Hand-over note after the visit to a builder of automated storage systems

The customer sells racks for small goods and wants a rail-guided tote shuttle. One vehicle serves one rack level: it fetches totes from the shelves on both sides of the aisle and carries them to its end. Every level needs one, so price counts, but a stopped level costs more. Place it in the middle of the market. He fits it into his own racks, so spares must interchange without rework.

- Load: Euro totes 600 x 400 x 280 mm, up to 35 kg full, one at a time. Shelves are two totes deep, and the 600 mm side runs across the aisle.
- Travel: 2.5 m/s and 1 m/s² with a full tote, in aisles of 20 to 100 m.
- Putting a tote in the far place and being ready to travel again: 6 s.
- A stored tote lies within 10 mm of the middle of its place, measured along the aisle.
- Vehicle: at most 1,050 mm wide, 1,200 mm long and 90 kg. With a tote aboard, nothing stands more than 350 mm above the rail.
- Supply: 48 V DC at the aisle, 650 W per vehicle. It works round the clock, without pauses for charging.
- Dry hall, up to 15 K warmer or colder than on the day of fitting.
- A stop button on the vehicle. A dead vehicle must be recoverable by hand, and a runaway must be caught at the aisle's end.
- Each vehicle comes with a test section: track with at least 900 mm of travel, no more than 2.5 m long overall, and one shelf place.

Volume is 500 sets a year. We are a sheet-metal and machining shop. That number won't pay for press tools for the large sheets, and fitters assemble by hand with ordinary tools.

---

**What the tote asks for**

Sliding a full tote with a friction of 0.3 while speeding it up at 1 m/s² takes 35 × (0.3 × 9.81 + 1) = 138 N, or 69 N on each of two pushing points. I reckon the vehicle at 79 kg, so 114 kg loaded.

Two totes in depth fix the reach. Half the vehicle is 475 mm. Add 15 mm of gap, a 600 mm tote, 13 mm between totes and half a tote, and the far tote's centre lies 1,403 mm from the aisle's middle.

**Main choices**

| Choice | Taken | Why the other loses |
|---|---|---|
| Moving the tote | Two side arms slide it over floor and shelf | A lifting fork holds 343 N at 946 mm outside the wheels: 324 N m. The empty vehicle resists with 775 N × 0.457 m = 354 N m, so it nearly tips. |
| Arm stages | Three moving stages of 500 mm | Two of 750 mm leave 180 mm of overlap in a 930 mm slide, instead of 430 mm. |
| Arm drive | One motor and a common shaft | A motor for each arm adds a drive and a brake, and software must keep the arms in step. |
| Wheels | Ahead of and behind the tote | A 125 mm wheel stands far above the 35.5 mm floor that the tote crosses. |
| Supply | Conductor line in the left rail | At half of 650 W, eight hours take 2.6 kWh, some 17 kg of cells at 150 Wh/kg. That breaks the 90 kg limit. |

The result is an open bay between two end housings, joined by two 60 x 30 mm tubes that also duct the cables.

**Arms that reach 1.5 m**

Each arm is 63 mm thick: a fixed base, three moving plates and three preloaded ball slides. A belt loop drives the first stage through a rack. Open belts round pulleys on the first and second stages pass the motion on, so 500 mm becomes 1,500 mm to either side. The clear gap is 420 mm, flared to 444 mm at the tips for a tote that stands aside. Shoes at the tips ride in grooves beside the shelf ledges.

The motor gives 0.8 N m × 16 × 0.88 = 11.3 N m. On a pulley radius of 22.3 mm that is 505 N. Tripled travel triples the tote's 138 N to 414 N; with slides and stages I estimate 510 N while speeding up and 380 N when steady. The short excess lies inside the 800 N peak.

A torque limiter on each arm lets go at 9 N m, or 404 N on its rack, when a tip is blocked. It catches again only in step. Polyurethane pads between steel blocks end the stroke.

**Fingers behind the tote**

Four fingers swing level behind the tote's end walls. The push runs parallel to their pivots, so it doesn't turn them, and a collar passes it to a bush instead of the gearbox. A 0.07 kg finger with its weight 34 mm out needs 0.02 N m; its gear motor gives 0.3 N m.

**Travel and the aisle's end**

The travel motor gives 1.27 N m × 8 × 0.93 = 9.4 N m, or 151 N at the tread. Acceleration takes 114 N, which leaves 37 N for rolling, 3.3 % of the weight. At 2.5 m/s the motor turns at 3,060 rpm, within its 3,000 to 3,600 rpm. At peak torque its belt pulls on the gearbox with about 540 N, where 900 N are allowed; the slack strand's tension adds twice over, so it must stay under 180 N. An encoder on an undriven wheel shows slip.

A runaway at 2.95 m/s brings 114 × 2.95² / 2 = 496 J, and about 530 J with the drive pushing. Two 300 J shock absorbers take it over 120 mm with about 2.5 kN each. At its first screw hole the buffer bracket sees 2,500 × 35 / (29.4 × 10² / 6) = 179 MPa, and the end stop that holds the absorber 2,500 × 34.5 / (32 × 8² / 6) = 253 MPa, so both are S355. The same brackets reach under the rail lips and keep the vehicle captive.

**From bay to shelf**

The shelf ledge lies 2 mm under the bay floor. Both have 15° ramps, and 1 mm shims set the shelf's height by 2 mm either way. A strip on each ledge leaves the tote's base 7.5 mm a side.

**Power, stopping and recovery**

Supercapacitors cover current peaks. Fuse and main switch lie behind them, so they cut off both sources. A stop cuts the fingers' supply and brakes both drives. Torque goes after 3 s; braking from 2.5 m/s at 1 m/s² takes 2.5 s. A hand-held 24 V battery releases either brake. The arms are then pushed home, and the vehicle is pulled out by its hand notches.

The fingers' supply runs in a 1.1 mm flat cable through an 18 mm radius chain, then in the insulated steel cords of a stage belt. No copper bends round a pulley.

The conductor line's outer screws lie in slots with 2 mm of room each way. Fifteen kelvin move PVC on steel by 68 × 10⁻⁶ × 600 × 15 = 0.6 mm.

**Pieces at 500 sets a year**

| Pieces | Material | Process and what it asks |
|---|---|---|
| Hoods, cheeks | Aluminium 5052 | Laser, fold, powder coat; open folds, riveted corners |
| Trays, rails, ties, depth supports, beams | Galvanised steel | Laser, fold; holes cut flat, but for the trays' fitted ones |
| Bay floor | Stainless 304 | Laser, fold; bare sliding face |
| Side plates, arm bases | Aluminium 6061 | Laser from plate, then bore, drill and tap |
| First stage | Aluminium 6063 | Extruded; one section over 930 mm |
| Second and finger stages | Aluminium 5052 | Laser, fold the finger stage's tips; each row of slide holes routed in one set-up |
| Tubes, joists, slide spacers | Aluminium 6063 | Sawn stock, drilled |
| Hubs, bearing housings, motor lantern | Aluminium 6061 | Turned; the lantern's two bores cut in one holding |
| Tyres | TPU | Moulded onto keyed hubs, tread turned |
| Axles, shafts | C45 | Turned; seats of the driven ones ground |
| Finger blocks, pulley forks | Aluminium 6061 | Milled |
| Fingers; finger shafts | Stainless 304; 303 | Laser from plate; turned |
| Tip shoes | Acetal | Milled |
| Buffer brackets, end stops | S355 | Laser, fold, zinc |

Motors, gears, belts, slides, bearings, limiters, shock absorbers and most electrics are bought.

**Assembly and belt changes**

Trays, tubes and side plates make the frame. Then come the arm drive, floor, arms, axle, electronics and hoods. Arms are stacked on the bench from the finger stage outward. Each is located by one dowel in a round hole and one in a slot, so arms interchange. Axle and common shaft are split: gaps of 6 and 9 mm let endless belts 3.6 and 7 mm thick through. Hex keys, spanners, circlip pliers, riveting tools and a hand press should do; access is to be tried on the first set. The buffer brackets lie under the rail lips, so the vehicle enters at the rails' end.

**Check against the brief**

| Target | Verdict |
|---|---|
| 35 kg, two deep, both sides | Met by calculation; far centre at 1,403 mm |
| 2.5 m/s, 1 m/s² | Met by calculation |
| Aisles of 20 to 100 m | To be tested: rail joints, and voltage drop and joints of the conductor line; fed at one end, 100 m lose 0.0175 × 200 / 10 × 13 = 4.6 V, so feed points must be settled first |
| 6 s | To be tested; at 1.31 m/s and 1 m/s² a stroke takes 1.5 / 1.31 + 1.31 = 2.45 s, so 2 × 2.45 s + 0.4 s of swing = 5.3 s |
| Tote within 10 mm | Met as drawn: 7.5 mm of play and 1.35 mm in screw holes make 8.9 mm; folds and totes may add 1.1 mm, to be measured |
| 1,050 wide, 1,200 long, 350 high | Met: 950, 1,064 over the stop button, 315.5 |
| 90 kg | Estimated 79 kg; to be weighed |
| 48 V, 650 W, no charging | 48 V without charging provided by the conductor line; 650 W not shown: 151 N × 2.5 m/s = 378 W at the tread and the 100 W converter leave 172 W for losses, to be summed from data sheets; the arms stand still meanwhile |
| Round the clock | Open: the life of slides, belts, tyres and collector shoes must be worked out from his daily moves |
| 15 K | Met on the test section: the conductor line moves 0.6 mm in 2 mm of room. Rails of 100 m grow 12 × 10⁻⁶ × 100,000 × 15 = 18 mm; joints for that aren't in the model yet |
| Spares interchange | Provided for the arms by dowel hole and slot; to be tested |
| Stop, recovery, runaway | Provided; to be tested |
| Test section | Met: 1,000 mm of travel, 2,238 mm long |
| Middle price | Not costed; parts and hours must be priced before release |

Points that stay open:
- Vehicle, test section and an empty tote were planned at 98 kg; my estimate is now 115 kg.
- A badly skewed tote can load one arm past 404 N and trip its limiter. One finger alone asks 414 + 48 = 462 N, or 10.3 N m; the limiter must be set higher, and the belts checked for it.
- Belt cords that carry current need an endurance test.
- The right rail's empty conductor hole and two slots pass the position sensors, so the controller must tell them from index holes.
- A stored tote at the edge of its play leaves only 2.5 mm to an arm. With the arm 3.5 mm aside in its groove they overlap by 1 mm, so the strips must move in by more than that.

design.py (build123d, millimetres) builds the pieces and their assembly, and ends with product, the parts list, where each made piece names the folder of its shop programs. Its other words: bodies: what moves as one, the first standing still; joins: how the copies of a body hold; joints: a tree, each at 0 in the pose drawn; stops: copies that meet at the end of a range; couples: gears, screws, belts and cables; cables: drawn only; order: each copy with the way it comes from, and how far; show: about six seconds of the product at work; stands: false if it is held, hung or bolted down; mounted: what a wall, door or bench holds; slings: cloth or cord fast to two bodies; bends: pressed aside as the other moves; carries: the load of its use; yearly: how many are made in a year; spec: the ratings, loads, sizes and flows of such a product; drives: what moves each axis; tools: tool points with their payload. Part 1 of 5:

FILE: design.py
"""Single-level tote shuttle on a length of its track, beside one shelf place.

x runs across the aisle and y along it. Heights are taken from the top of the running rail.
Each end housing has its own frame, with v from the bulkhead outward; each arm has one with u from
its inner face outward. The front ones are the rear ones turned half a turn about z.
"""

import math
from collections import namedtuple

from build123d import *


# ---- Vehicle
RAIL_TOP = 100  # above the floor
HALF_WIDTH = 475
BAY = 210  # from the middle to an arm's face
ARM_THICK = 63
WALL_Y = BAY + ARM_THICK
DEPTH = {"front": 265, "rear": 212}
TOP = 197
BELLY = -58

# ---- Hoods
HOOD_T = 1.5
HOOD_HALF = 473
UNDER_HOOD = TOP - HOOD_T
CREASE = 157
SLOPE = {"front": 80, "rear": 40}  # length of the slanted face along the aisle
WING, SKIRT, SKIRT_HALF = 10, -60, 412
GRIP_X, GRIP_W, GRIP_TOP, GRIP_R = 306.5, 117, 7, 13  # hand notches
WINDOW_X, WINDOW_Z, WINDOW_W, WINDOW_H, WINDOW_R = 308, 95.5, 108, 61, 9
WINDOW_SCREWS = 65
SWITCH_X, SWITCH_Z, STOP_BUTTON_Z = -180, 44, 120  # in the rear hood: the main switch behind a second window, the stop button over it
SERVICE_X = -SWITCH_X  # beside it, the socket by which the brakes are released
TRIM_LAP, TRIM_T = 3, 1
RIVET_HOLE, RIVET_X, RIVET_Z, RIVET_V = 3.5, 459, (26, 134), (40, 140)
HOOD_SCREW_Z, HOOD_SCREW_V = -21, 29
CHEEK_FLANGE = 27
ARCH_R = 67
HAND_SLOT_V, HAND_SLOT_Z, HAND_SLOT_L, HAND_SLOT_H = 90, 157, 126, 28

# ---- Frame
SIDE_X, SIDE_T = 393, 8  # inner face of the side plates
SIDE_OUT, SIDE_MID = SIDE_X + SIDE_T, SIDE_X + SIDE_T / 2
TRAY_T, TRAY_TOP, TRAY_FLANGE, TRAY_LIP, TRAY_TONGUE = 2, 28, 28, 20, 240
TRAY_FLOOR = BELLY + TRAY_T
TRAY_SCREWS = [(17, 30), (17, 100), (17, 170)]  # v, z
TRAY_WINDOWS, TRAY_WINDOW = (-260, -90, 90, 260), (140, 66, 95)  # width, height, z
TUBE_W, TUBE_H, TUBE_T, TUBE_REACH = 30, 60, 3, 110
TUBE_X, TUBE_Z, TUBE_TOP = SIDE_X - TUBE_W / 2, TRAY_FLOOR + TUBE_H / 2, TRAY_FLOOR + TUBE_H
TUBE_BOLTS, TUBE_BOLT_Z, TUBE_SCREWS = (45, 95), -24, (45, 100)
FLOOR_T, FLOOR_HALF, FLOOR_LENGTH, FLOOR_FOOT, FLOOR_SCREW_Y = 1.5, 207, 900, 20, 195
JOIST_W, JOIST_H, JOIST_T, JOIST_Y, DRIVER_HOLE = 20, 30, 1.5, 70, 11  # two tubes under the bay floor
DECK = TUBE_TOP + JOIST_H + FLOOR_T  # top of the bay floor
RAMP, RAMP_ANGLE, RAMP_ROOT = 20, 15, 3  # lead-ins for the tote, on the bay floor and on the shelf

# ---- Wheels and travel drive
WHEEL_D, WHEEL_W, WHEEL_X, HUB_D = 125, 28, 443, 110
AXLE_V, AXLE_Z = 87, WHEEL_D / 2 - 0.2  # the vehicle's weight flattens the tyres
RIBS, POCKET_DEPTH, POCKET_OUT = 12, 12, (42, 8)  # pockets between the ribs: centre and radius of the outer end
POCKET_IN = {"drive": (23.5, 3.5), "idle": (33, 5)}
HUB_RIB, HUB_LAND = 113, 4  # the rib holds the tyre sideways
RIM_KEY_D, RIM_KEY_DEPTH, TYRE_EDGE = 10, 1.3, 3  # a flute in the rib over each spoke keys the tyre for torque
AXLE_D, AXLE_BAR, CAP_SEAT = 20, 25, 25  # the end washer lies this far from the wheel's inner face
AXLE_END = WHEEL_X + CAP_SEAT - 0.2
AXLE_BEARING, WHEEL_BEARING, SHAFT_BEARING = (20, 47, 14), (20, 42, 12), (15, 32, 9)  # 6204, 6004, 6002
HOUSING_PILOT, HOUSING_FLANGE, HOUSING_BODY, HOUSING_L, HOUSING_PCD = 54, (80, 8), 57, 24, 68
SHIM, SEAT_GRIP, RING_GRIP = 2, 0.02, 0.01  # interference of outer rings and dowels, and of inner rings (k6)
SPLIT = {"Axle": 6, "Shaft": 9}  # between their halves: the endless belts, 3.6 and 7 thick, are changed through it
Shell = namedtuple("Shell", "bore outside length screw screw_length offset seat")
SHELLS = {"Axle": Shell(AXLE_BAR, 45, 75, 6, 16, 16.5, 6), "Shaft": Shell(16, 34, 50, 5, 12, 12, 4)}  # two-piece couplings that close it
DRIVE_BOSS = (36, WHEEL_X - SIDE_OUT - HOUSING_L - SHIM)  # diameter, length
IDLE_BOSS, STUB_COLLAR, STUB_NECK = (54, 9), (32, 6), 25
WHEEL_KEY_X = WHEEL_X + 6
ROLLER_D, ROLLER_V, ROLLER_Z, ROLLER_H = 40, 150, -15, 14
ROLLER_PLAY = 1.5  # a side, for the scatter of the rails' gauge
CARRIER_Z, CARRIER_L, CARRIER_W, CARRIER_SCREWS = -5, 64, 24, 25
BRACKET_T, BRACKET_DEPTH, BRACKET_W, BRACKET_SPAN, BRACKET_FEET = 3, 70, 68, 90, 144  # the travel motor's bracket
BRACKET_SLOTS = [(a, b) for a in (-62, 62) for b in (-24, 24)]
GEAR_D, GEAR_PILOT, GEAR_PCD, GEAR_SHAFT = 60, 40, 52, (14, 35)  # planetary gearbox, size 60
TRAVEL_UNIT, REACH_UNIT = (55, 165), (45, 140)  # where each motor begins, and its length
ANGLE_GEAR = 90  # from the arm gearbox's face to its motor's axis, which points inward, clear of the hand notch
MOTOR_PLUGS, MOTOR_PLUG_H = (30, 55), 18  # behind the gearbox
Belt = namedtuple("Belt", "pitch teeth width n1 n2 land back tooth both")
TRAVEL_BELT = Belt(5, 90, 25, 44, 44, 0.57, 1.17, [(0.58, 1.9), (1.07, 1.55), (1.4, 0.9), (1.5, 0)], False)  # HTD 5M
LOOP_BELT = Belt(10, 124, 25, 14, 14, 0.93, 1.07, [(1.75, 2.5), (2.66, 0)], True)  # T10, toothed on both sides
STAGE_BELT = Belt(5, 357, 16, 12, 12, 0.61, 0.89, [(1.25, 1.2), (1.81, 0)], False)  # AT5 with high-flex cords, open; it bears 1120 N
TRAVEL_BELT_X, MOTOR_RISE, PULLEY_HUB = -344, 20, 8

# ---- Aisle ends
BUFFER_X, BUFFER_Z, STRIKER_V = 441, -48, 24
BUFFER_D, BUFFER_BODY, BUFFER_STROKE, BUFFER_CAP, BUFFER_NUT = 25, 190, 120, (22, 12), (32, 8)
BUFFER_REACH = BUFFER_CAP[1] + BUFFER_STROKE + BUFFER_NUT[1]  # from its cap to the end stop
ANGLE_R, ANGLE_LEG = 15, 56
Angle = namedtuple("Angle", "t width foot holes screw")
STRIKER, END_STOP = Angle(10, 36, 100, (38, 87), 6), Angle(8, 40, 110, (40, 95), 8)

# ---- Arm drive
SHAFT_D, SHAFT_Z, SHAFT_OUT = 15, -6, 55
LOOP_U, LOOP_SLOT = 44.5, (18, 10.5)  # the idler slides in the slot to tighten the belt, to 220 N a strand
LOOP_RISE, CROWN_R, CROWN_ANGLE = 10, 400, 8  # the backing lifts the belt this far over its pulleys, and its crowned ends ease the teeth into and out of the rack
LIMITER_D, LIMITER_L, LIMITER_HUB, LIMITER_SLEEVE = 45, 18, 30, 24  # a torque limiter carries each loop pulley
SHAFT_HOUSING = dict(pilot=38, flange=94, flange_t=10, body=40, length=32, pcd=76)  # it holds two bearings
SHAFT_SLEEVE = (19, SHAFT_HOUSING["length"] - 2 * SHAFT_BEARING[2])  # between their inner rings: diameter, length
LANTERN_D, LANTERN_BORE, LANTERN_L, LANTERN_T, LANTERN_SPIGOT = 72, 63, 80, 8, 4  # it centres the gearmotor on that housing
LANTERN_PCD, LANTERN_ANGLES, LANTERN_WINDOW = 84, (60, 120, 240, 300), (40, 26, 70)  # its screws lie above and below the motor; window: width, from, to
COUPLING = (40, 37, 82)  # diameter, from v, to v
DOUBLER, DOUBLER_SCREWS, IDLER_STUD = (130, 50, 6), [(a, b) for a in (-55, 55) for b in (-10, 10)], 22
BACKING_L, BACKING_Z, BACKING_U, BACKING_SCREWS = 476, (10.7, 22.7), 33, (-180, -90, 0, 90, 180)
RACK_L, RACK_W, RACK_Z, RACK_ROW = 900, 25, 28, -6  # its tips stand 0.65 off the belt's land, and the teeth engage by 1.85
RACK_GAP = (3.3, 3, 20)  # floor, depth and flank
RACK_SCREWS = [210 * k for k in range(-2, 3)]
RACK_PIN, RACK_PINS = (4, 12), (RACK_SCREWS[0] + 20, RACK_SCREWS[-1] - 20)  # they take the pull

# ---- Telescopic arms
ARM_L, WEB, BASE_T = 930, 3, 6
ARM_END = ARM_L / 2
SLIDE_W, SLIDE_T, SLIDE_WALL, RUNNER, SLIDE_TRACK, SLIDE_PLAY = 22, 11, 2.5, (11.3, 7.5), 9, 0.005  # preloaded ball slides, one in each gap
SLIDE_Z, SLIDE_SCREWS = {"finger": 104, "second": 87, "first": 104}, [140 * k for k in range(-3, 4)]  # by the stage that each carries; staggered, so that a key reaches all screws
SLIDE_FLOAT = 2  # the middle screw locates each member of a slide; the others have this much room along it, in countersunk slots
SPACER_L, SPACER_T, SPACER_H, SPACER_WALL, SPACER_NOTCH = 880, 15, 20, 2, 10
STAGE_U = {which: SPACER_T + k * (WEB + SLIDE_T) for k, which in enumerate(("second", "first", "base"), 1)}  # inner faces
STAGE_BOTTOM, FINGER_STAGE_BOTTOM, TIP_STEP = {"second": 42, "first": 40, "base": 56}, 27, (48, 43)
FLARE, FLARE_ANGLE = 21, 30  # the tips lead a tote in that stands aside
STROKE, POSED = 500, 105  # of each stage
STAGE_FOOT = (20, 6)
BASE_SCREWS, BASE_DOWELS = [(x, z) for x in (-360, 0, 360) for z in (72, 180)], [(-180, 180), (180, 180)]
DOWEL_SLOT = (7, 5.2)  # the bulkhead locates the first dowel in a reamed hole; the second lies in this slot and only levels the arm
BASE_WINDOWS, BASE_WINDOW = (-270, -90, 90, 270), (150, 36, 148)  # width, height, z
LANES = {"first": {1: 155, -1: 130}, "second": {1: 184, -1: 61}}  # height of the belt round the pulley at each end
TENSIONED, CONDUCTOR = 1, ("second", -1)  # one draw screw tightens both belts of a stage; one belt feeds the fingers
IDLER_X, IDLER_FLANGE, IDLER_H, IDLER_RING, IDLER_PIN = 454, 21, 18, (9, 0.5), 5
FORK_GAP = IDLER_H + 2 * IDLER_RING[1] + 0.2
FORK_W, FORK_H, FORK_BODY, FORK_JAW, FORK_TAIL, FORK_SCREWS = 11, 26, (434, 462), 440, (404, 12), (410, 422)
CLAMP_X = {"before": 386, "after": 401}  # mouths of a belt's clamps, on the stages before and after its pulley
CLAMP_L, CLAMP_H, CLAMP_T, CLAMP_GRIP, CLAMP_SCREWS, RISER_X = 42, 22, 8, 30, (36, 7), (15, 41)  # from the mouth
TENSIONER_X, TENSIONER_L, TENSIONER_T, DRAW_LIFT = 444, 14, 9, 4.5
TERMINAL_PLUG, FEED_D, FLAT_FEED = (9, 11, 8.5), 3.5, 1.1  # a terminal's angled plug: diameter, height, and height of its cable; the feed where it lies still, and the thickness of the flat one in the chain
CHAIN_X, CHAIN_Z, CHAIN_R, CHAIN_LOOP, CHAIN_SECTION, CHAIN_BORE, CHAIN_LINK = 250, 68, 18, 270, (8.7, 8), 5, 10
CHAIN_END, CHAIN_SCREWS, FEED_HOLE = (24, 15), ((6, 7), (18, 7)), (292, 80)  # its end brackets, and where the cable passes the base
CHAIN_TONGUE, CHAIN_PIVOT = (8, 6.6), (3, 0.6)  # its end links: length and width; their pivots: diameter and height
STOP_LANES, STOP_X, STOP_PAD = {1: 177, -1: 191}, {1: 230, -1: 180}, 35  # each end's buffer on the base: its height, its face, its length
STOP_L, STOP_H, STOP_T, STOP_SCREWS = 40, 12, 10, (12, 34)  # one stop block backs each buffer, and one on the first stage meets it
STOP_NOSE, STOP_TAIL = 7, 7  # length of a block's nose, and thickness of the rest
HOME_SENSOR = (STOP_X[1] - STROKE - STOP_NOSE / 2, 180)  # it sees a stop block's nose when the arm is in
TIP_BEAM, TIP_BEAM_HOLE, REFLECTOR = (-363, 142.5), 7, (12, 0.5)  # a light beam reaches the finger stage through holes in the other two only when all three are in
FINGER_X, FINGER_U, FINGER_Z, FINGER_L, FINGER_T, FINGER_HUB, FINGER_TIP = 388, 11.5, 165, 79, 10, 14, 9
PIVOT_D, PIVOT_COLLAR, BUSH = 6, (10, 2), (6, 8, 6, 12, 1)  # bush: bore, outside, length, flange, flange thickness
BLOCK_HALF, BLOCK_T, BLOCK_Z, BLOCK_FLOOR, BLOCK_SCREWS = 11.5, 15, (147, 190), 157, [(-6, 152), (6, 152)]
BLOCK_GAP = FINGER_T / 2 + 0.5
FINGER_SENSOR_X, FINGER_SENSOR_Z = FINGER_X - BLOCK_GAP, 184
FEED_DROP, FEED_Z = 389, 141
LEAD_CLIPS, FEED_CLIPS = [(230, FINGER_Z), (250, FINGER_SENSOR_Z)], [(240, FEED_Z), (340, FEED_Z)]
MOUNT_X, MOUNT_T, MOUNT_H, MOUNT_SCREWS = 345, 6, 28, 10
FINGER_MOTOR = dict(d=16, length=62, boss=7, pcd=11, shaft=3, flat=2.5, out=14)
OLDHAM_D, OLDHAM_Z, OLDHAM_HUB, OLDHAM_SCREWS = 14, (-34, -15), 7, (-31.5, -18.5)  # from the finger's middle
EYE_WINDOWS, EYE_Z, EYE_H, EYE_BODY, EYE_SCREWS, EYE_LEAD = ((242, 318), (324, 367)), 61, 22, (228, 381, 12), (234, 375), (200, 8)
SHOE_X, SHOE_ENDS, SHOE_T, SHOE_Z, SHOE_H, SHOE_SCREWS = ARM_END - TIP_STEP[0], (-46, 32), 15, 33, 18, (-28, -10)
SHOE_TAPER, SHOE_RAMP = (24, 5.5), (5, 30)  # in plan: length, and width a side; above and below: height and angle
FINGER_BOARD, FINGER_BOARD_U, FINGER_BOARD_SCREWS = (170, 24), 8, (-80, -30, 30, 80)
FINGER_BOARD_PLUGS = {"motor": (63, -5), "switch": (66, 5), "eye": (52, 5), "feed": (42, -6)}  # at each end, but for the feed: along, up

# ---- Electrics
BOARD_T = 1.6
SHELF_T, SHELF_Z, SHELF_V, SHELF_LIP, SHELF_EAR = 3, 115, (32, 150), 18, 28
SHELF_SCREWS = [(55, 133), (125, 133)]
MODULE_V = sum(SHELF_V) / 2
Module = namedtuple("Module", "x v width length height columns rows")
FRONT_MODULES = {
    "Contactor": Module(310, MODULE_V, 48, 84, 36, 2, 3),
    "Safety relay": Module(255, MODULE_V, 44, 84, 36, 2, 3),
    "Converter": Module(195, MODULE_V, 64, 84, 30, 2, 2),
    "Arm servo drive": Module(122, MODULE_V, 70, 84, 34, 2, 4),
    "Travel servo drive": Module(-135, MODULE_V, 76, 84, 36, 2, 4),
    "Brake resistor": Module(-235, MODULE_V, 44, 84, 22, 1, 1),
}
REAR_MODULES = {
    "Line monitor": Module(-240, 70, 44, 50, 60, 2, 2),
    "Fuse holder": Module(-150, 70, 30, 50, 40, 1, 2),
    "Capacitor module": Module(0, 110, 220, 130, 84, 2, 1),
    "Sensor hub": Module(240, 70, 170, 50, 26, 6, 2),
    "Main switch": Module(SWITCH_X, 150, 104, 60, 130, 2, 1),
}
PLUG_H = 8
DUCT = {"lower": (-39, 7), "upper": (-30, 7), "far sensor": (-21, 3), "near sensor": (-14, 3), "stop": (-9.5, 4)}  # cables in a bay tube: height, diameter; in the right one the brake release takes the place of the stop loop
WIREWAY_W, WIREWAY_H, WIREWAY_T, WIREWAY_SCREW_Z = 30, 25, 1.5, 12
WIREWAY_L, WIREWAY_SCREWS = {"front": 570, "rear": 400}, {"front": (-240, 0, 240), "rear": (-162, 0, 162)}
WIREWAY = {"front": (SHELF_V[1] + WIREWAY_W / 2, SHELF_Z - SHELF_T), "rear": (19, TRAY_FLOOR)}  # the cable duct in each housing: v of its middle, z of its underside
WALL_CLIPS = {"left shelf": -345, "home": -175, "right shelf": 345}  # where leads come down the rear bulkhead
WALL_CLIP_Z, FEED_WALL_CLIPS, FEED_WALL_Z = (125, 65), (230, 90), 150  # the front arm's feed runs along the front bulkhead
LIP_CLIPS = {"Cable clip": 330, "Lead clip": 350}  # where the supply and the stop loop come up past the electronics plate
CLIP_LIFT, CABLE_BUSH = FINGER_U - WEB, 12
CONTROLLER, CONTROLLER_X, CONTROLLER_RISE = (150, 96), 5, 5
CONTROLLER_SCREWS = [(a, b) for a in (-70, 70) for b in (-43, 43)]
CONTROLLER_PLUGS = {
    "supply": (56, 38), "safety": (39, 38), "link": (21, 38), "bus": (2, 38), "trunk": (-17, 38), "rail 1": (-35, 38), "rail 2": (-52, 38),
    "left shelf": (52, -38), "home": (35, -38), "front arm": (14, -38), "rear arm": (-14, -38), "tip": (-33, -38), "right shelf": (-50, -38),
}
RAIL_SENSORS, RAIL_SENSOR_X, RAIL_SENSOR_Z, RAIL_SENSOR_L = {"front": (205, 235), "rear": (197,)}, 416, -44, 35
BAY_SENSOR, BAY_SENSOR_Y, BAY_SENSOR_Z, BAY_SENSOR_SCREWS = (11, 20, 32), 150, -14, 25.4
RING_D, RING_W, READER_Z, READER_SCREWS = 66, 7, 104, 10
COLLECTOR_SCREWS, COLLECTOR_BASE, COLLECTOR_SHOES, COLLECTOR_LEAD = 22, 12, 80, 3
LINK_BODY = (104, 58, 46)

# ---- Track and shelf place
RAIL_L, RAIL_T, RAIL_X, RAIL_W, RAIL_H, RAIL_LIP, RAIL_FOOT = 2100, 2.5, 420, 62, 75, 28, 50  # a length of the aisle
RAIL_WEB = RAIL_X + RAIL_W - RAIL_T
TRAVEL = 500
END_STOP_Y = WALL_Y + STRIKER_V + TRAVEL + BUFFER_REACH
INDEX_D, INDEX_PITCH, INDEX_HOLES = 10, 100, 18
TIE_Y, TIE_L, TIE_W, TIE_T, TIE_BOLT_X = (-900, 0, 900), 964, 50, 1.5, 464
LINE_L, LINE_W, LINE_H, LINE_Z, LINE_POLES, LINE_SLOT, LINE_SCREWS = 1400, 16, 26, -46, 6.5, (5, 8), (-600, 0, 600)
LINE_SCREW_SLOT = 8  # the middle screw locates the conductor line; the outer ones lie in slots of this length along the rail
SUPPORT_X, SUPPORT_T, LEDGE, GROOVE_Y, GROOVE_Z, GROOVE_LIP, SUPPORT_FOOT = (485, 1915), 1.5, (160, DECK - 2), (206.5, 228.5), 21, 38, 24
MOUTH_L, MOUTH_WALL, MOUTH_RELIEF = 23, 5, 4.5  # at each end the ledge is a ramp: its length, how far the groove's wall is cut down, and the relief at its sides
SHELF_SHIM, SHELF_SHIMS = (24, 96, 1), 2  # under a depth support on each beam; none to four set its height by 2 either way
GUIDE_Y, GUIDE_W, GUIDE_H, GUIDE_MITRE, GUIDE_SCREWS = 198.5, 10, 8, 60, (-660, -220, 220, 660)  # they keep a stored tote's base within 7.5 of the middle
BEAM_X, BEAM_L, BEAM_W, BEAM_T, BEAM_SCREW_Y, BEAM_BOLT = (500, 1200, 1900), 480, 36, 2, 145, (200, -58)
BEAM_TOP = GROOVE_Z - SUPPORT_T - SHELF_SHIMS * SHELF_SHIM[2]
BEAM_WINDOW = (64, 72)  # behind the rail's index holes
TOTE, TOTE_WALL, TOTE_INSET, TOTE_BAND = (600, 400, 280), 2.5, 14, 12  # Euro container; its walls lie behind the rim
TOTE_PADS, TOTE_RIBS, TOTE_BELT, TOTE_POST = (-144, -96, 0, 96, 144), (-122, 122), 42, 20
TOTE_PLAY = FINGER_X - FINGER_T / 2 - TOTE[0] / 2 + TOTE_INSET  # from a finger to the wall of a centred tote
TOTE_X = 3 * POSED - TOTE_PLAY

# ---- Standard parts
PITCH = {2: 0.4, 3: 0.5, 4: 0.7, 5: 0.8, 6: 1, 8: 1.25, 10: 1.5}
FINE = {5: 0.5, 8: 1, 12: 1, 16: 1.5, 18: 1, 22: 1.5, 25: 1.5}  # sensors, service socket, stop button and shock absorbers
CLEAR = {2: 2.4, 3: 3.4, 4: 4.5, 5: 5.5, 6: 6.6, 8: 9}
SOCKET_HEAD = {2: (3.8, 2, 1.5), 3: (5.5, 3, 2.5), 4: (7, 4, 3), 5: (8.5, 5, 4), 6: (10, 6, 5), 8: (13, 8, 6)}  # ISO 4762
BUTTON_HEAD = {3: (5.7, 1.65, 2), 4: (7.6, 2.2, 2.5), 5: (9.5, 2.75, 3), 6: (10.5, 3.3, 4), 8: (14, 4.4, 5)}  # ISO 7380
SUNK_HEAD = {3: (6.72, 2), 4: (8.96, 2.5)}  # ISO 10642
NUT = {4: (7, 3.2), 6: (10, 5.2), 8: (13, 6.8), 10: (16, 8.4)}  # ISO 4032
WASHER = (4.3, 9, 0.8)  # ISO 7089, M4
LARGE_WASHER = (11, 34, 3)  # ISO 7094, M10
RIVET = (3.2, 6.5, 4.6)  # ISO 15977: body, head, set end
RIVET_NUT = (7, 9, 11)  # M5, countersunk: hole, head, length as set
CLINCH = (5.4, 0.9, 7.9, 2)  # M4: hole, shank, body, height
STANDOFF = (4.2, 8)  # M3
STOP_BUTTON = dict(d=22, hole=22.3, collar=(29.5, 11), barrel=13, stem=18, head=(40, 19), rise=39, nut=(29, 6), block=(10, 38), deep=47)  # for the 22 mm panel hole of IEC 60947-5-1
SERVICE_SOCKET = dict(d=16, hole=16.2, collar=(20, 3), cap=(15, 14), deep=10, nut=(19, 3))  # M12 to IEC 61076-2-101, under its cap
KEY = {25: (8, 4, 3.3), 20: (6, 3.5, 2.8), 15: (5, 3, 2.3), 14: (5, 3, 2.3)}  # DIN 6885: width, depth in the shaft and in the hub
KEY_GRIP = 0.02  # keyseats are P9
BORE_CLIP, SHAFT_CLIP = (44.5, 1.85, 1.75), (14.3, 1.1, 1)  # DIN 472 for 42, DIN 471 for 15: groove, its width, ring

X, Y, Z = Vector(1, 0, 0), Vector(0, 1, 0), Vector(0, 0, 1)
SIDES = (1, -1)
CUT = Mode.SUBTRACT
UP = (Align.CENTER, Align.CENTER, Align.MIN)


# ======== Sketches and features

def outline(*corners):
    """A polygon; a third number rounds that corner."""
    with BuildSketch(mode=Mode.PRIVATE) as shape:
        area = sum(a[0] * b[1] - b[0] * a[1] for a, b in zip(corners, (*corners[1:], corners[0])))
        Polygon(*[c[:2] for c in (corners if area > 0 else corners[::-1])], align=None)
        for corner in corners:
            if len(corner) > 2 and corner[2]:
                fillet(shape.vertices().sort_by_distance((*corner[:2], 0))[0], corner[2])
    return shape.sketch


def panel(a0, a1, b0, b1, radius=0):
    return outline((a0, b0, radius), (a1, b0, radius), (a1, b1, radius), (a0, b1, radius))


def slot(a, b, length, width, angle=0):
    with BuildSketch(mode=Mode.PRIVATE) as shape:
        with Locations((a, b)):
            SlotOverall(length, width, rotation=angle)
    return shape.sketch


def hexagon(flats):
    with BuildSketch(mode=Mode.PRIVATE) as shape:
        RegularPolygon(flats / 2, 6, major_radius=False, rotation=30)
    return shape.sketch


def folded(t, *line, radius=None):
    """Section of a folded sheet: one face follows the line, the metal lies to its left; the inside radius is t, if none is given."""
    r = radius or t
    points = [Vector(*p) for p in line]
    ways = [(b - a).normalized() for a, b in zip(points, points[1:])]
    near, far = [], []
    for point, before, after in zip(points, [ways[0], *ways], [*ways, ways[-1]]):
        turn = before.cross(after).Z
        other = point + Z.cross(before + after) * (t / (1 + before.dot(after)))
        radii = (0, 0) if abs(turn) < 1e-9 else (r + t, r) if turn > 0 else (r, r + t)
        near.append((point.X, point.Y, radii[0]))
        far.append((other.X, other.Y, radii[1]))
    return outline(*near, *far[::-1])


def prism(sketch, axis, start, end, mode=Mode.ADD):
    """Extrudes along X (the sketch lies in y, z), Y (x, z) or Z (x, y)."""
    plane = Plane.YZ if axis == X else Plane.XZ if axis == Y else Plane.XY
    extrude(Pos(axis * start) * (plane * sketch), amount=abs(end - start), dir=axis * math.copysign(1, end - start), mode=mode)


def block(x0, x1, y0, y1, z0, z1, mode=Mode.ADD):
    with Locations(((x0 + x1) / 2, (y0 + y1) / 2, (z0 + z1) / 2)):
        Box(abs(x1 - x0), abs(y1 - y0), abs(z1 - z0), mode=mode)


def rod(d, length, at=(0, 0, 0), along=Z, mode=Mode.ADD):
    with Locations(Plane(Vector(at), z_dir=along)):
        Cylinder(d / 2, length, align=UP, mode=mode)


def turned(*profile, mode=Mode.ADD):
    """Revolves (diameter, z) corners about Z."""
    revolve(Plane.XZ * outline(*[(c[0] / 2, *c[1:]) for c in profile]), Axis.Z, mode=mode)


def circle_of(pcd, count=4, first=45):
    return [(pcd / 2 * math.cos(a), pcd / 2 * math.sin(a)) for a in (math.radians(first + 360 * k / count) for k in range(count))]


Bore = namedtuple("Bore", "at along d depth kind thread mouth pitch stretch", defaults=("plain", 0, 0, 0, 0))  # stretch: it is a slot, so much longer along X


def plain(at, along, d, depth):
    return Bore(Vector(at), along, d, depth)


def reamed(at, along, d, depth, lead_in=0):
    return Bore(Vector(at), along, d, depth, "reamed", 0, d + 2 * lead_in if lead_in else 0)


def tapped(at, along, d, depth, blind=False, fine=False):
    """A blind one is drilled three pitches past its thread."""
    pitch = (FINE if fine else PITCH)[d]
    return Bore(Vector(at), along, d, depth + 3 * pitch * blind, "blind" if blind else "tapped", depth, 0, pitch)


def sunk(at, along, screw, depth):
    return Bore(Vector(at), along, CLEAR[screw], depth, "sunk", 0, SUNK_HEAD[screw][0])


def stretched(hole, width):
    """The outline of a slotted hole, on the face where it begins."""
    return Plane(hole.at, x_dir=X, z_dir=hole.along) * slot(0, 0, width + hole.stretch, width)


def drill(holes):
    """Threads stand at their major diameter."""
    tools = []
    for hole in holes:
        if hole.stretch:
            extrude(stretched(hole, hole.d), amount=hole.depth, mode=CUT)
            extrude(stretched(hole, hole.mouth), amount=(hole.mouth - hole.d) / 2, taper=45, mode=CUT)
            continue
        plane = Plane(hole.at, z_dir=hole.along)
        tools.append(Solid.make_cylinder(hole.d / 2, hole.thread or hole.depth, plane))
        if hole.kind == "blind":
            core = (hole.d - hole.pitch) / 2
            tools += [Solid.make_cylinder(core, hole.depth - hole.thread, plane.offset(hole.thread)), Solid.make_cone(core, 0, 0.6 * core, plane.offset(hole.depth))]
        if hole.mouth:
            tools.append(Solid.make_cone(hole.mouth / 2, hole.d / 2, (hole.mouth - hole.d) / 2, plane))
    with Locations((0, 0, 0)):
        add(tools, mode=CUT)


def keyseat(d, z, length):
    """In a shaft along Z, facing +x."""
    width, depth, _ = KEY[d]
    prism(slot(0, z, length, width - KEY_GRIP, 90), X, d / 2 - depth, d, CUT)


def key_top(d):
    return d / 2 + KEY[d][2] - 0.3


def keyway(d, z0, z1):
    width, _, depth = KEY[d]
    block(0, d / 2 + depth, -width / 2, width / 2, z0, z1, CUT)


def pitch_radii(belt):
    return [n * belt.pitch / (2 * math.pi) for n in (belt.n1, belt.n2)]


def centres(belt):
    """Distance between the pulleys of an endless belt."""
    r1, r2 = pitch_radii(belt)
    span = belt.pitch * belt.teeth / 2
    for _ in range(20):
        a = math.asin((r1 - r2) / span)
        span = (belt.pitch * belt.teeth - r1 * (math.pi + 2 * a) - r2 * (math.pi - 2 * a)) / (2 * math.cos(a))
    return span


def on_belt(belt, s, h):
    """The point s along the loop, clockwise from the top of the first pulley, and h outside the pitch line."""
    (r1, r2), span = pitch_radii(belt), centres(belt)
    a = math.asin((r1 - r2) / span)
    run, wrap = span * math.cos(a), r2 * (math.pi - 2 * a)
    if s < run:
        return (r1 + h) * math.sin(a) + s * math.cos(a), (r1 + h) * math.cos(a) - s * math.sin(a)
    if s < run + wrap:
        t = math.pi / 2 - a - (s - run) / r2
        return span + (r2 + h) * math.cos(t), (r2 + h) * math.sin(t)
    s -= run + wrap
    if s < run:
        return span + (r2 + h) * math.sin(a) - s * math.cos(a), -(r2 + h) * math.cos(a) - s * math.sin(a)
    t = a - math.pi / 2 - (s - run) / r1
    return (r1 + h) * math.cos(t), (r1 + h) * math.sin(t)


LOOP_R, CROWN = pitch_radii(LOOP_BELT)[0], math.radians(CROWN_ANGLE)
LOOP_SLOPE = (LOOP_RISE - (CROWN_R - LOOP_R) * (1 - math.cos(CROWN))) / math.sin(CROWN)  # the free run from the crown down to a pulley
LOOP_FALL = (CROWN_R - LOOP_R) * math.sin(CROWN) + LOOP_SLOPE * math.cos(CROWN)  # from the end of the level run to that pulley's axis
LOOP_LEVEL = (LOOP_BELT.teeth * LOOP_BELT.pitch / 2 - CROWN_R * CROWN - LOOP_SLOPE - LOOP_R * (math.pi - CROWN) - LOOP_FALL) / 2
LOOP_X = LOOP_LEVEL + LOOP_FALL


def on_loop(belt, s, h):
    """As on_belt, for the loop under an arm: about the middle between its pulleys, from half a pitch before the top."""
    half = [(LOOP_LEVEL, 0), (CROWN_R * CROWN, CROWN_R), (LOOP_SLOPE, 0), (LOOP_R * (math.pi - CROWN), LOOP_R), (LOOP_X, 0)]  # length, radius
    x, y, a, s = 0, LOOP_R + LOOP_RISE, 0, (s - belt.pitch / 2) % (belt.teeth * belt.pitch)
    for length, r in half + half[::-1]:
        step = min(s, length)
        if r:
            x, y, a = x + r * (math.sin(a + step / r) - math.sin(a)), y + r * (math.cos(a + step / r) - math.cos(a)), a + step / r
        else:
            x, y = x + step * math.cos(a), y - step * math.sin(a)
        s -= step
    return x + h * math.sin(a), y + h * math.cos(a)


def loop_groove(side):
    """From the axis of the pulley on that side toward a tooth of the belt."""
    a = -LOOP_X % LOOP_BELT.pitch / LOOP_R
    return Vector(side * math.sin(a), 0, -math.cos(a))


SHAFT_SIDE = {"front": 1, "rear": -1}  # the common shaft lies on the left
MOTOR_Z = AXLE_Z + MOTOR_RISE
MOTOR_V = AXLE_V + math.sqrt(centres(TRAVEL_BELT) ** 2 - MOTOR_RISE**2)
BELT_WAY = Vector(0, MOTOR_V - AXLE_V, MOTOR_RISE).normalized()
MOTOR_SCREWS = [Vector(0, MOTOR_V, MOTOR_Z) + X.cross(BELT_WAY) * a + BELT_WAY * b for a, b in BRACKET_SLOTS]  # the bracket lies across the belt
ROLLER_X = RAIL_X - ROLLER_D / 2 - ROLLER_PLAY
IDLER_PITCH_R = pitch_radii(STAGE_BELT)[0]
BELT_LIFT = WEB / 2 + SLIDE_T - IDLER_PITCH_R  # of a stage belt's pitch line over the plate that it is clamped to


# ======== Hoods

def grip_shape(x, grow=0):
    return outline((x - GRIP_W / 2 - grow, SKIRT), (x + GRIP_W / 2 + grow, SKIRT), (x + GRIP_W / 2 + grow, GRIP_TOP + grow, GRIP_R + grow), (x - GRIP_W / 2 - grow, GRIP_TOP + grow, GRIP_R + grow))


def window_shape(x, z, grow=0):
    return panel(x - WINDOW_W / 2 - grow, x + WINDOW_W / 2 + grow, z - WINDOW_H / 2 - grow, z + WINDOW_H / 2 + grow, WINDOW_R + grow)


def rivet_places(end, side):
    """On the hood's outside, with the way out."""
    return [(Vector(side * RIVET_X, DEPTH[end], z), Y) for z in RIVET_Z] + [(Vector(side * RIVET_X, v, TOP), Z) for v in RIVET_V]


def hood_screws(end):
    return [place for s in SIDES for place in ((Vector(s * SIDE_MID, DEPTH[end], HOOD_SCREW_Z), Y), (Vector(s * SIDE_MID, HOOD_SCREW_V, TOP), Z))]


def hood(end):
    depth = DEPTH[end]
    with BuildPart() as part:
        prism(folded(HOOD_T, (depth, SKIRT), (depth, CREASE), (depth - SLOPE[end], TOP), (0, TOP)), X, -HOOD_HALF, HOOD_HALF)
        for s in SIDES:
            prism(panel(s * SKIRT_HALF, s * (HOOD_HALF + 10), SKIRT - 10, WING, 2), Y, depth - HOOD_T, depth, CUT)  # room for the rail
            prism(grip_shape(s * GRIP_X), Y, depth - HOOD_T, depth, CUT)
            drill([plain(at, -way, RIVET_HOLE, HOOD_T) for at, way in rivet_places(end, s)])
        drill([plain(at, -way, CLEAR[4], HOOD_T) for at, way in hood_screws(end)])
        if end == "front":
            prism(window_shape(WINDOW_X, WINDOW_Z), Y, depth - HOOD_T, depth, CUT)
            drill([plain((WINDOW_X + s * WINDOW_SCREWS, depth, WINDOW_Z), -Y, CLEAR[4], HOOD_T) for s in SIDES])
        else:
            prism(window_shape(SWITCH_X, SWITCH_Z), Y, depth - HOOD_T, depth, CUT)
            drill([plain((x, depth, STOP_BUTTON_Z), -Y, unit["hole"], HOOD_T) for x, unit in ((SWITCH_X, STOP_BUTTON), (SERVICE_X, SERVICE_SOCKET))])
    return part.part


def make_front_hood():
    return hood("front")


def make_rear_hood():
    return hood("rear")


def cheek(end, side):
    """Side of a hood, riveted under it by two flanges; x = 0 is its outer face."""
    face, bend = DEPTH[end] - HOOD_T, 2 * HOOD_T
    knee_z, knee_v = CREASE - 3, DEPTH[end] - SLOPE[end] - 1
    with BuildPart() as part:
        prism(outline((0, WING, 2), (face - bend, WING), (face - bend, knee_z), (knee_v, UNDER_HOOD - bend), (0, UNDER_HOOD - bend)), X, -HOOD_T, 0)
        prism(folded(HOOD_T, (0, face - 2 * bend), (0, face), (-CHEEK_FLANGE, face)), Z, WING, knee_z)
        prism(folded(HOOD_T, (0, UNDER_HOOD - 2 * bend), (0, UNDER_HOOD), (-CHEEK_FLANGE, UNDER_HOOD)), Y, 0, knee_v)
        prism(slot(AXLE_V, AXLE_Z - ARCH_R, 4 * ARCH_R, 2 * ARCH_R, 90), X, -HOOD_T, 0, CUT)  # wheel arch
        prism(slot(HAND_SLOT_V, HAND_SLOT_Z, HAND_SLOT_L, HAND_SLOT_H), X, -HOOD_T, 0, CUT)
        drill([plain(at - X * HALF_WIDTH, -way, RIVET_HOLE, 2 * HOOD_T) for at, way in rivet_places(end, 1)])
        if side < 0:
            mirror(about=Plane.YZ, mode=Mode.REPLACE)
    return part.part


def make_front_left_cheek():
    return cheek("front", 1)


def make_front_right_cheek():
    return cheek("front", -1)


def make_rear_left_cheek():
    return cheek("rear", -1)


def make_rear_right_cheek():
    return cheek("rear", 1)


# ======== Frame

def module_screws(m):
    return [(m.x + a, m.v + s * (m.length / 2 + 5)) for s in SIDES for a in ((-m.width / 3, m.width / 3) if m.width > 100 else (0,))]


def tray_holes(end):
    """Those that are drilled after folding."""
    holes = [reamed((x, 0, z), Y, 5, TRAY_T) for x, z in BASE_DOWELS[:1]]
    if end == "rear":
        holes += [plain((x, v, BELLY), Z, CLINCH[0], TRAY_T) for m in REAR_MODULES.values() for x, v in module_screws(m)]
    return holes


def tray(end):
    """Bulkhead and floor of a housing."""
    half, lip, shaft_x = SIDE_X - 2 * TRAY_T, DEPTH[end] - 6, SHAFT_SIDE[end] * LOOP_X
    width, height, level = TRAY_WINDOW
    with BuildPart() as part:
        prism(folded(TRAY_T, (TRAY_TOP, UNDER_HOOD), (0, UNDER_HOOD), (0, BELLY), (lip, BELLY), (lip, BELLY + TRAY_LIP)), X, -half, half)
        for s in SIDES:
            flange = [(s * (half - 5), 0), (s * SIDE_X, 0), (s * SIDE_X, TRAY_FLANGE)]
            prism(folded(TRAY_T, *flange[::s]), Z, TUBE_TOP + 8, UNDER_HOOD - 10)
            block(s * (SIDE_X - TUBE_W - 1), s * SIDE_X, 0, 8, BELLY, TUBE_TOP + 1, CUT)  # the bay tube passes here
            prism(panel(s * TRAY_TONGUE, s * (SIDE_X + 20), TUBE_REACH + 2, lip + 20, 10), Z, BELLY, BELLY + TRAY_LIP, CUT)  # room for a hand
            drill([plain((s * SIDE_X, v, z), X * -s, CLEAR[6], TRAY_T) for v, z in TRAY_SCREWS])
            drill([plain((s * TUBE_X, v, BELLY), Z, CLEAR[5], TRAY_T) for v in TUBE_SCREWS])
        for x in TRAY_WINDOWS:
            prism(panel(x - width / 2, x + width / 2, level - height / 2, level + height / 2, 12), Y, 0, TRAY_T, CUT)
        prism(slot(-shaft_x, SHAFT_Z, *LOOP_SLOT), Y, 0, TRAY_T, CUT)
        prism(slot(*BASE_DOWELS[1], *DOWEL_SLOT), Y, 0, TRAY_T, CUT)
        through = [(*place, CLEAR[5]) for place in BASE_SCREWS + [(x, sum(BACKING_Z) / 2) for x in BACKING_SCREWS]]
        through += [(shaft_x + a, SHAFT_Z + b, CLEAR[5]) for a, b in circle_of(SHAFT_HOUSING["pcd"], first=0)]
        through += [(shaft_x, SHAFT_Z, SHAFT_HOUSING["pilot"] + 0.3), (*HOME_SENSOR, 10), (*TIP_BEAM, 13), *[(a - shaft_x, SHAFT_Z + b, CLEAR[5]) for a, b in DOUBLER_SCREWS]]
        drill([plain((x, 0, z), Y, d, TRAY_T) for x, z, d in through] + tray_holes(end))
        if end == "rear":
            drill([plain((x, WIREWAY[end][0], BELLY), Z, CLEAR[4], TRAY_T) for x in WIREWAY_SCREWS[end]])
    return part.part


def make_front_tray():
    return tray("front")


def make_rear_tray():
    return tray("rear")


STRIKER_SCREWS = [STRIKER_V - STRIKER.t + a for a in STRIKER.holes]


def side_plate_holes(end):
    threads = [(*place, 6) for place in TRAY_SCREWS] + [(v, TUBE_BOLT_Z, 8) for v in TUBE_BOLTS]
    threads += [(v, BUFFER_Z, STRIKER.screw) for v in STRIKER_SCREWS]
    sensors = [(v, RAIL_SENSOR_Z, 12) for v in RAIL_SENSORS[end]] + [(HAND_SLOT_V, HAND_SLOT_Z, 18)]
    if end == "front":
        threads += [(AXLE_V + a, AXLE_Z + b, 5) for a, b in circle_of(HOUSING_PCD)] + [(*place, 5) for place in SHELF_SCREWS]
        threads += [(at.Y, at.Z, 5) for at in MOTOR_SCREWS]
        others = []
    else:
        others = [reamed((0, AXLE_V, AXLE_Z), X, AXLE_D, SIDE_T), plain((0, AXLE_V, READER_Z), X, 7, SIDE_T)]
        others += [plain((0, AXLE_V + s * READER_SCREWS, READER_Z), X, CLEAR[4], SIDE_T) for s in SIDES]
    edges = [tapped((SIDE_T / 2, DEPTH[end] - HOOD_T, HOOD_SCREW_Z), -Y, 4, 10, True), tapped((SIDE_T / 2, HOOD_SCREW_V, UNDER_HOOD), -Z, 4, 10, True)]
    edges += [tapped((SIDE_T / 2, ROLLER_V + s * CARRIER_SCREWS, CARRIER_Z + SIDE_T), Z, 4, 10, True) for s in SIDES]
    return [tapped((0, v, z), X, d, SIDE_T) for v, z, d in threads] + [tapped((0, v, z), X, d, SIDE_T, fine=True) for v, z, d in sensors] + others + edges


def side_plate_blank(end):
    face, seat, half = DEPTH[end] - HOOD_T, CARRIER_Z + SIDE_T, CARRIER_L / 2 + 1
    notch = [(-half, BELLY), (-half, seat), (-13, seat), (-13, seat + 17, 5), (13, seat + 17, 5), (13, seat), (half, seat), (half, BELLY)]  # for the guide roller and its nut
    with BuildPart() as part:
        prism(outline((0, BELLY), *[(ROLLER_V + c[0], *c[1:]) for c in notch], (face, BELLY, 3), (face, CREASE - 5, 5), (DEPTH[end] - SLOPE[end] - 5, UNDER_HOOD, 5), (0, UNDER_HOOD)), X, 0, SIDE_T)
        if end == "front":
            prism(panel(MOTOR_V - 57, MOTOR_V + 43, MOTOR_Z - 40, MOTOR_Z + 32, 14), X, 0, SIDE_T, CUT)
        else:
            prism(panel(AXLE_V + 42, face - 18, 40, 132, 14), X, 0, SIDE_T, CUT)
    return part.part


def side_plate(end):
    with BuildPart() as part:
        add(side_plate_blank(end))
        drill(side_plate_holes(end))
        if end == "front":
            rod(HOUSING_PILOT, SIDE_T, (0, AXLE_V, AXLE_Z), X, CUT)
    return part.part


def make_front_side_plate():
    return side_plate("front")


def make_rear_side_plate():
    return side_plate("rear")


def rivet_nut_holes():
    """For the trays, the bay floor, its joists and the current collector."""
    w, h = TUBE_W / 2, TUBE_H / 2
    places = [((0, s * (WALL_Y + v), -h), Z) for s in SIDES for v in TUBE_SCREWS] + [((0, s * y, h), -Z) for s in SIDES for y in (FLOOR_SCREW_Y, JOIST_Y)]
    places += [((w, s * COLLECTOR_SCREWS, LINE_Z - TUBE_Z), -X) for s in SIDES]
    return [Bore(Vector(at), way, RIVET_NUT[0], TUBE_T, "sunk", 0, RIVET_NUT[1]) for at, way in places]


def bay_tube_holes():
    """+x faces the rail."""
    w, holes = TUBE_W / 2, rivet_nut_holes()
    for s in SIDES:
        for v in TUBE_BOLTS:
            holes += [plain((w, s * (WALL_Y + v), TUBE_BOLT_Z - TUBE_Z), -X, CLEAR[8], TUBE_T), plain((-w, s * (WALL_Y + v), TUBE_BOLT_Z - TUBE_Z), X, 15, TUBE_T)]
        holes += [tapped((s * w, s * BAY_SENSOR_Y, BAY_SENSOR_Z - TUBE_Z + k * BAY_SENSOR_SCREWS / 2), X * -s, 3, TUBE_T) for k in SIDES]
        holes += [plain((s * w, s * BAY_SENSOR_Y, BAY_SENSOR_Z - TUBE_Z), X * -s, 8, TUBE_T)]
    return holes + [plain((w, 0, LINE_Z + COLLECTOR_LEAD - TUBE_Z), -X, CABLE_BUSH, TUBE_T)]


def make_bay_tube():
    """Joins the housings and ducts their cables."""
    with BuildPart() as part:
        with BuildSketch(Plane.XZ):
            Rectangle(TUBE_W, TUBE_H)
            Rectangle(TUBE_W - 2 * TUBE_T, TUBE_H - 2 * TUBE_T, mode=CUT)
        extrude(amount=WALL_Y + TUBE_REACH, both=True)
        drill(bay_tube_holes())
    return part.part


def lead_in(t, half, top, s):
    """Section of a ramp for the tote, folded down beyond the end s of a sheet."""
    a = math.radians(RAMP_ANGLE)
    line = [(s * (half + RAMP_ROOT + RAMP * math.cos(a)), top - RAMP * math.sin(a)), (s * (half + RAMP_ROOT), top), (s * (half - 5), top)]
    return folded(t, *line[::s])

def make_bay_floor():
    """Its flanges run unbroken over the common shaft. Their feet point inward, so that it lifts out between the arms."""
    half, side = FLOOR_LENGTH / 2, [(FLOOR_HALF - FLOOR_FOOT, TUBE_TOP), (FLOOR_HALF, TUBE_TOP), (FLOOR_HALF, DECK)]
    with BuildPart() as part:
        prism(folded(FLOOR_T, *side, *[(-y, z) for y, z in side[::-1]]), X, -half, half)
        for s in SIDES:
            prism(lead_in(FLOOR_T, half, DECK, s), Y, 6 - FLOOR_HALF, FLOOR_HALF - 6)
            drill([plain((s * TUBE_X, k * FLOOR_SCREW_Y, z), -Z, d, FLOOR_T) for k in SIDES for z, d in ((TUBE_TOP + FLOOR_T, CLEAR[5]), (DECK, DRIVER_HOLE))])
            drill([plain((s * (TUBE_X + k * (TUBE_W + BAY_SENSOR[0]) / 2), s * k * BAY_SENSOR_Y, DECK), -Z, 9, FLOOR_T) for k in SIDES])  # for the light beams
    return part.part


JOIST_HOLES = [plain((s * TUBE_X, 0, k * JOIST_H / 2), Z * -k, d, JOIST_T) for s in SIDES for k, d in ((1, DRIVER_HOLE), (-1, CLEAR[5]))]


def make_floor_joist():
    """Lies on both bay tubes, and carries the middle of the bay floor."""
    with BuildPart() as part:
        with BuildSketch(Plane.YZ):
            Rectangle(JOIST_W, JOIST_H)
            Rectangle(JOIST_W - 2 * JOIST_T, JOIST_H - 2 * JOIST_T, mode=CUT)
        extrude(amount=SIDE_X, both=True)
        drill(JOIST_HOLES)
    return part.part


def shelf_holes():
    holes = [plain((x, v, SHELF_Z), -Z, CLINCH[0], SHELF_T) for m in FRONT_MODULES.values() for x, v in module_screws(m)]
    holes += [plain((x, SHELF_V[1], WIREWAY["front"][1] + WIREWAY_SCREW_Z), -Y, CLEAR[4], SHELF_T) for x in WIREWAY_SCREWS["front"]]
    return holes + [plain((CONTROLLER_X + a, MODULE_V + b, SHELF_Z), -Z, STANDOFF[0], SHELF_T) for a, b in CONTROLLER_SCREWS]


def make_electronics_plate():
    (near, far), under, half = SHELF_V, SHELF_Z - SHELF_T, SIDE_X - 2 * SHELF_T
    with BuildPart() as part:
        prism(folded(SHELF_T, (near, under + SHELF_LIP), (near, under), (far, under), (far, under + SHELF_LIP)), X, -half + 3, half - 3)
        prism(folded(SHELF_T, (-SIDE_X, SHELF_Z + SHELF_EAR), (-SIDE_X, under), (SIDE_X, under), (SIDE_X, SHELF_Z + SHELF_EAR)), Y, near + 9, far - 9)
        drill([plain((s * SIDE_X, v, z), X * -s, CLEAR[5], SHELF_T) for s in SIDES for v, z in SHELF_SCREWS] + shelf_holes())
    return part.part


def make_motor_bracket():
    """Hat with slotted feet on z = 0, for the travel gearbox."""
    foot, span, t = BRACKET_FEET / 2, BRACKET_SPAN / 2, BRACKET_T
    with BuildPart() as part:
        prism(folded(t, (foot, t), (span, t), (span, BRACKET_DEPTH), (-span, BRACKET_DEPTH), (-span, t), (-foot, t)), Y, -BRACKET_W / 2, BRACKET_W / 2)
        for a, b in BRACKET_SLOTS:
            prism(slot(a, b, 11, CLEAR[5], 90), Z, 0, t, CUT)
        drill([plain((a, b, BRACKET_DEPTH), -Z, CLEAR[5], t) for a, b in circle_of(GEAR_PCD)] + [plain((0, 0, BRACKET_DEPTH), -Z, GEAR_PILOT + 0.2, t)])
    return part.part


STRIKER_HOLES = [plain((0, -a, 0), X, CLEAR[STRIKER.screw], STRIKER.t) for a in STRIKER.holes]
END_STOP_THREADS = [tapped((0, -a, 0), X, END_STOP.screw, END_STOP.t) for a in END_STOP.holes] + [tapped((RAIL_WEB - BUFFER_X, 0, 0), -Y, BUFFER_D, END_STOP.t, fine=True)]


def angle_blank(angle):
    """Its foot lies on x = 0, and the outside of its leg on y = 0."""
    with BuildPart() as part:
        prism(folded(angle.t, (ANGLE_LEG, 0), (0, 0), (0, -angle.foot), radius=ANGLE_R), Z, -angle.width / 2, angle.width / 2)
    return part.part


def make_buffer_bracket():
    """Reaches under the rail's lip, which keeps the vehicle on its track, and strikes the shock absorber with the inside of its leg."""
    with BuildPart() as part:
        add(angle_blank(STRIKER))
        drill(STRIKER_HOLES)
    return part.part


def make_end_stop():
    """Holds a shock absorber inside the rail."""
    with BuildPart() as part:
        add(angle_blank(END_STOP))
        drill(END_STOP_THREADS)
    return part.part


# ======== Wheels and axles

def pocket_shape(kind):
    (a, ra), (b, rb) = POCKET_IN[kind], POCKET_OUT
    sin = (rb - ra) / (b - a)
    cos = math.sqrt(1 - sin * sin)
    inner, outer = (a - ra * sin, ra * cos), (b - rb * sin, rb * cos)
    with BuildSketch(mode=Mode.PRIVATE) as shape:
        with BuildLine():
            Line((inner[0], -inner[1]), (outer[0], -outer[1]))
            ThreePointArc((outer[0], -outer[1]), (b + rb, 0), outer)
            Line(outer, inner)
            ThreePointArc(inner, (a - ra, 0), (inner[0], -inner[1]))
        make_face()
    return shape.sketch


RIM = [(HUB_D, 0), (HUB_D, HUB_LAND), (HUB_RIB, HUB_LAND), (HUB_RIB, WHEEL_W - HUB_LAND), (HUB_D, WHEEL_W - HUB_LAND), (HUB_D, WHEEL_W)]


RIM_KEY_R = HUB_RIB / 2 - RIM_KEY_DEPTH + RIM_KEY_D / 2


def rim_keys():
    with BuildSketch(mode=Mode.PRIVATE) as shape:
        with PolarLocations(RIM_KEY_R, RIBS, 180 / RIBS):
            Circle(RIM_KEY_D / 2)
    return shape.sketch


def hub_profile(kind):
    """Outside and bore, each from the inner end."""
    boss, length = DRIVE_BOSS if kind == "drive" else IDLE_BOSS
    outside = [(boss - 1, -length), (boss, 0.5 - length), (boss, 0), *RIM]
    if kind == "drive":
        return outside, [(AXLE_D + 1, -length), (AXLE_D, 0.5 - length), (AXLE_D, CAP_SEAT), (30, CAP_SEAT), (30, WHEEL_W)]
    seat = WHEEL_BEARING[1] - SEAT_GRIP
    return outside, [(seat + 1, -length), (seat, 0.5 - length), (seat, CAP_SEAT), (seat - 6, CAP_SEAT), (seat - 6, WHEEL_W)]


HUB_GROOVE = CAP_SEAT - 2 * WHEEL_BEARING[2] - BORE_CLIP[1]


def hub(kind):
    outside, bore = hub_profile(kind)
    with BuildPart() as part:
        turned(*outside, *bore[::-1])
        with BuildSketch(Plane.XY, Plane.XY.offset(WHEEL_W - POCKET_DEPTH)):
            with PolarLocations(0, RIBS):
                add(pocket_shape(kind))
        extrude(amount=POCKET_DEPTH, mode=CUT)
        prism(rim_keys(), Z, 0, WHEEL_W, CUT)
        if kind == "drive":
            keyway(AXLE_D, -DRIVE_BOSS[1], CAP_SEAT)
        else:
            rod(BORE_CLIP[0], BORE_CLIP[1], (0, 0, HUB_GROOVE), mode=CUT)
    return part.part


def make_drive_hub():
    return hub("drive")


def make_idle_hub():
    return hub("idle")


def make_tyre():
    """Bonded to the blasted and primed rim, and keyed in its flutes; the tread is turned true on the hub."""
    with BuildPart() as part:
        turned((WHEEL_D, 0, TYRE_EDGE), (WHEEL_D, WHEEL_W, TYRE_EDGE), *RIM[::-1])
        with BuildSketch(Plane.XY.offset(HUB_LAND)):
            add(rim_keys())
            Circle(RIM_KEY_R, mode=Mode.INTERSECT)
        extrude(amount=WHEEL_W - 2 * HUB_LAND)
    return part.part


AXLE_KEYS = [(AXLE_BAR, -TRAVEL_BELT_X - 8, 32), (AXLE_D, WHEEL_KEY_X, 28)]  # shaft, middle, length
AXLE_SHOULDER, AXLE_SEAT = SIDE_OUT + HOUSING_L - AXLE_BEARING[2], AXLE_D + RING_GRIP
AXLE_THREAD = tapped((0, 0, AXLE_END), -Z, 8, 18, True)


def make_half_axle():
    """The end screw clamps wheel, shim and bearing against its shoulder. Both halves have the pulley's keyseat."""
    inner = SPLIT["Axle"] / 2
    with BuildPart() as part:
        turned((0, inner), (AXLE_BAR - 2, inner), (AXLE_BAR, inner + 1), (AXLE_BAR, AXLE_SHOULDER), (AXLE_SEAT, AXLE_SHOULDER), (AXLE_SEAT, AXLE_END - 1), (AXLE_SEAT - 2, AXLE_END), (0, AXLE_END))
        for d, z, length in AXLE_KEYS:
            keyseat(d, z, length)
        drill([AXLE_THREAD])
    return part.part


STUB_END, STUB_SHOULDER, STUB_SPIGOT = AXLE_END - SIDE_OUT, WHEEL_X + CAP_SEAT - 2 * WHEEL_BEARING[2] - SIDE_OUT, SIDE_T - 0.5
STUB_PROFILE = [(AXLE_D - 1.03, -STUB_SPIGOT), (AXLE_D - 0.03, 0.5 - STUB_SPIGOT), (AXLE_D - 0.03, 0), (STUB_COLLAR[0], 0), STUB_COLLAR, (STUB_NECK, STUB_COLLAR[1] + 3.5),
                (STUB_NECK, STUB_SHOULDER), (AXLE_SEAT, STUB_SHOULDER), (AXLE_SEAT, STUB_END - 1), (AXLE_SEAT - 2, STUB_END)]
STUB_THREADS = [tapped((0, 0, -STUB_SPIGOT), Z, 8, 18, True), tapped((0, 0, STUB_END), -Z, 8, 18, True)]


def make_stub_axle():
    """z = 0 lies on the side plate."""
    with BuildPart() as part:
        turned((0, -STUB_SPIGOT), *STUB_PROFILE, (0, STUB_END))
        drill(STUB_THREADS)
    return part.part


def housing_profile(pilot, pilot_l, flange, flange_t, body, length, bearing, depth, spigot=()):
    """A flanged bearing cup: outside and bore, each from the pilot's end. spigot: corners of a step on the flange."""
    seat = bearing[1] - SEAT_GRIP
    outside = [(pilot - 1.04, -pilot_l), (pilot - 0.04, 0.5 - pilot_l), (pilot - 0.04, 0), (flange, 0), (flange, flange_t), *(spigot or [(body, flange_t)]), (body, length - 0.5), (body - 1, length)]
    return outside, [(seat - 5, -pilot_l), (seat - 5, length - depth), (seat, length - depth), (seat, length - 0.5), (seat + 1, length)]


def lantern_spigot():
    d, foot = LANTERN_BORE - 0.08, SHAFT_HOUSING["flange_t"]
    top = foot + LANTERN_SPIGOT
    return [(d, foot), (d, top - 0.5), (d - 1, top), (SHAFT_HOUSING["body"], top)]


AXLE_CUP = housing_profile(HOUSING_PILOT, SIDE_T, *HOUSING_FLANGE, HOUSING_BODY, HOUSING_L, AXLE_BEARING, AXLE_BEARING[2])
AXLE_CUP_HOLES = [plain((a, b, HOUSING_FLANGE[1]), -Z, CLEAR[5], HOUSING_FLANGE[1]) for a, b in circle_of(HOUSING_PCD)]
SHAFT_CUP = housing_profile(SHAFT_HOUSING["pilot"], TRAY_T, *(SHAFT_HOUSING[k] for k in ("flange", "flange_t", "body", "length")), SHAFT_BEARING, SHAFT_HOUSING["length"], lantern_spigot())
LANTERN_SCREWS = [circle_of(LANTERN_PCD, 1, angle)[0] for angle in LANTERN_ANGLES]
SHAFT_CUP_HOLES = [tapped((a, b, 0), Z, 5, SHAFT_HOUSING["flange_t"]) for a, b in circle_of(SHAFT_HOUSING["pcd"], first=0) + LANTERN_SCREWS]


def make_axle_bearing_housing():
    with BuildPart() as part:
        turned(*AXLE_CUP[0], *AXLE_CUP[1][::-1])
        drill(AXLE_CUP_HOLES)
    return part.part


def make_shaft_bearing_housing():
    """Its two bearings take the moment of the loop belt's pull, so that the common shaft carries little but torque."""
    with BuildPart() as part:
        turned(*SHAFT_CUP[0], *SHAFT_CUP[1][::-1])
        drill(SHAFT_CUP_HOLES)
    return part.part


CARRIER_SEAT = [reamed((0, 0, SIDE_T), -Z, 8, SIDE_T)]
CARRIER_HOLES = [plain((SIDE_MID - ROLLER_X, s * CARRIER_SCREWS, SIDE_T), -Z, CLEAR[4], SIDE_T) for s in SIDES]


def make_roller_carrier():
    with BuildPart() as part:
        prism(panel(-CARRIER_W / 2, CARRIER_W / 2, -CARRIER_L / 2, CARRIER_L / 2, 4), Z, 0, SIDE_T)
        drill(CARRIER_SEAT + CARRIER_HOLES)
    return part.part


# ======== Arm drive

SHAFT_END, SHAFT_SEAT, SHAFT_BAR = WALL_Y + SHAFT_OUT, SHAFT_D + RING_GRIP, SHELLS["Shaft"].bore
SHAFT_GROOVE = WALL_Y + TRAY_T + SHAFT_HOUSING["length"]
LIMITER_END = LOOP_BELT.width / 2 + 2 + LIMITER_L + PULLEY_HUB  # from the belt's middle
SHAFT_SHOULDER = BAY + LOOP_U - LIMITER_END
SHAFT_KEYS = [(SHAFT_SHOULDER + 12, 20), (SHAFT_END - 9, 12)]  # for the torque limiter, and for the motor's coupling
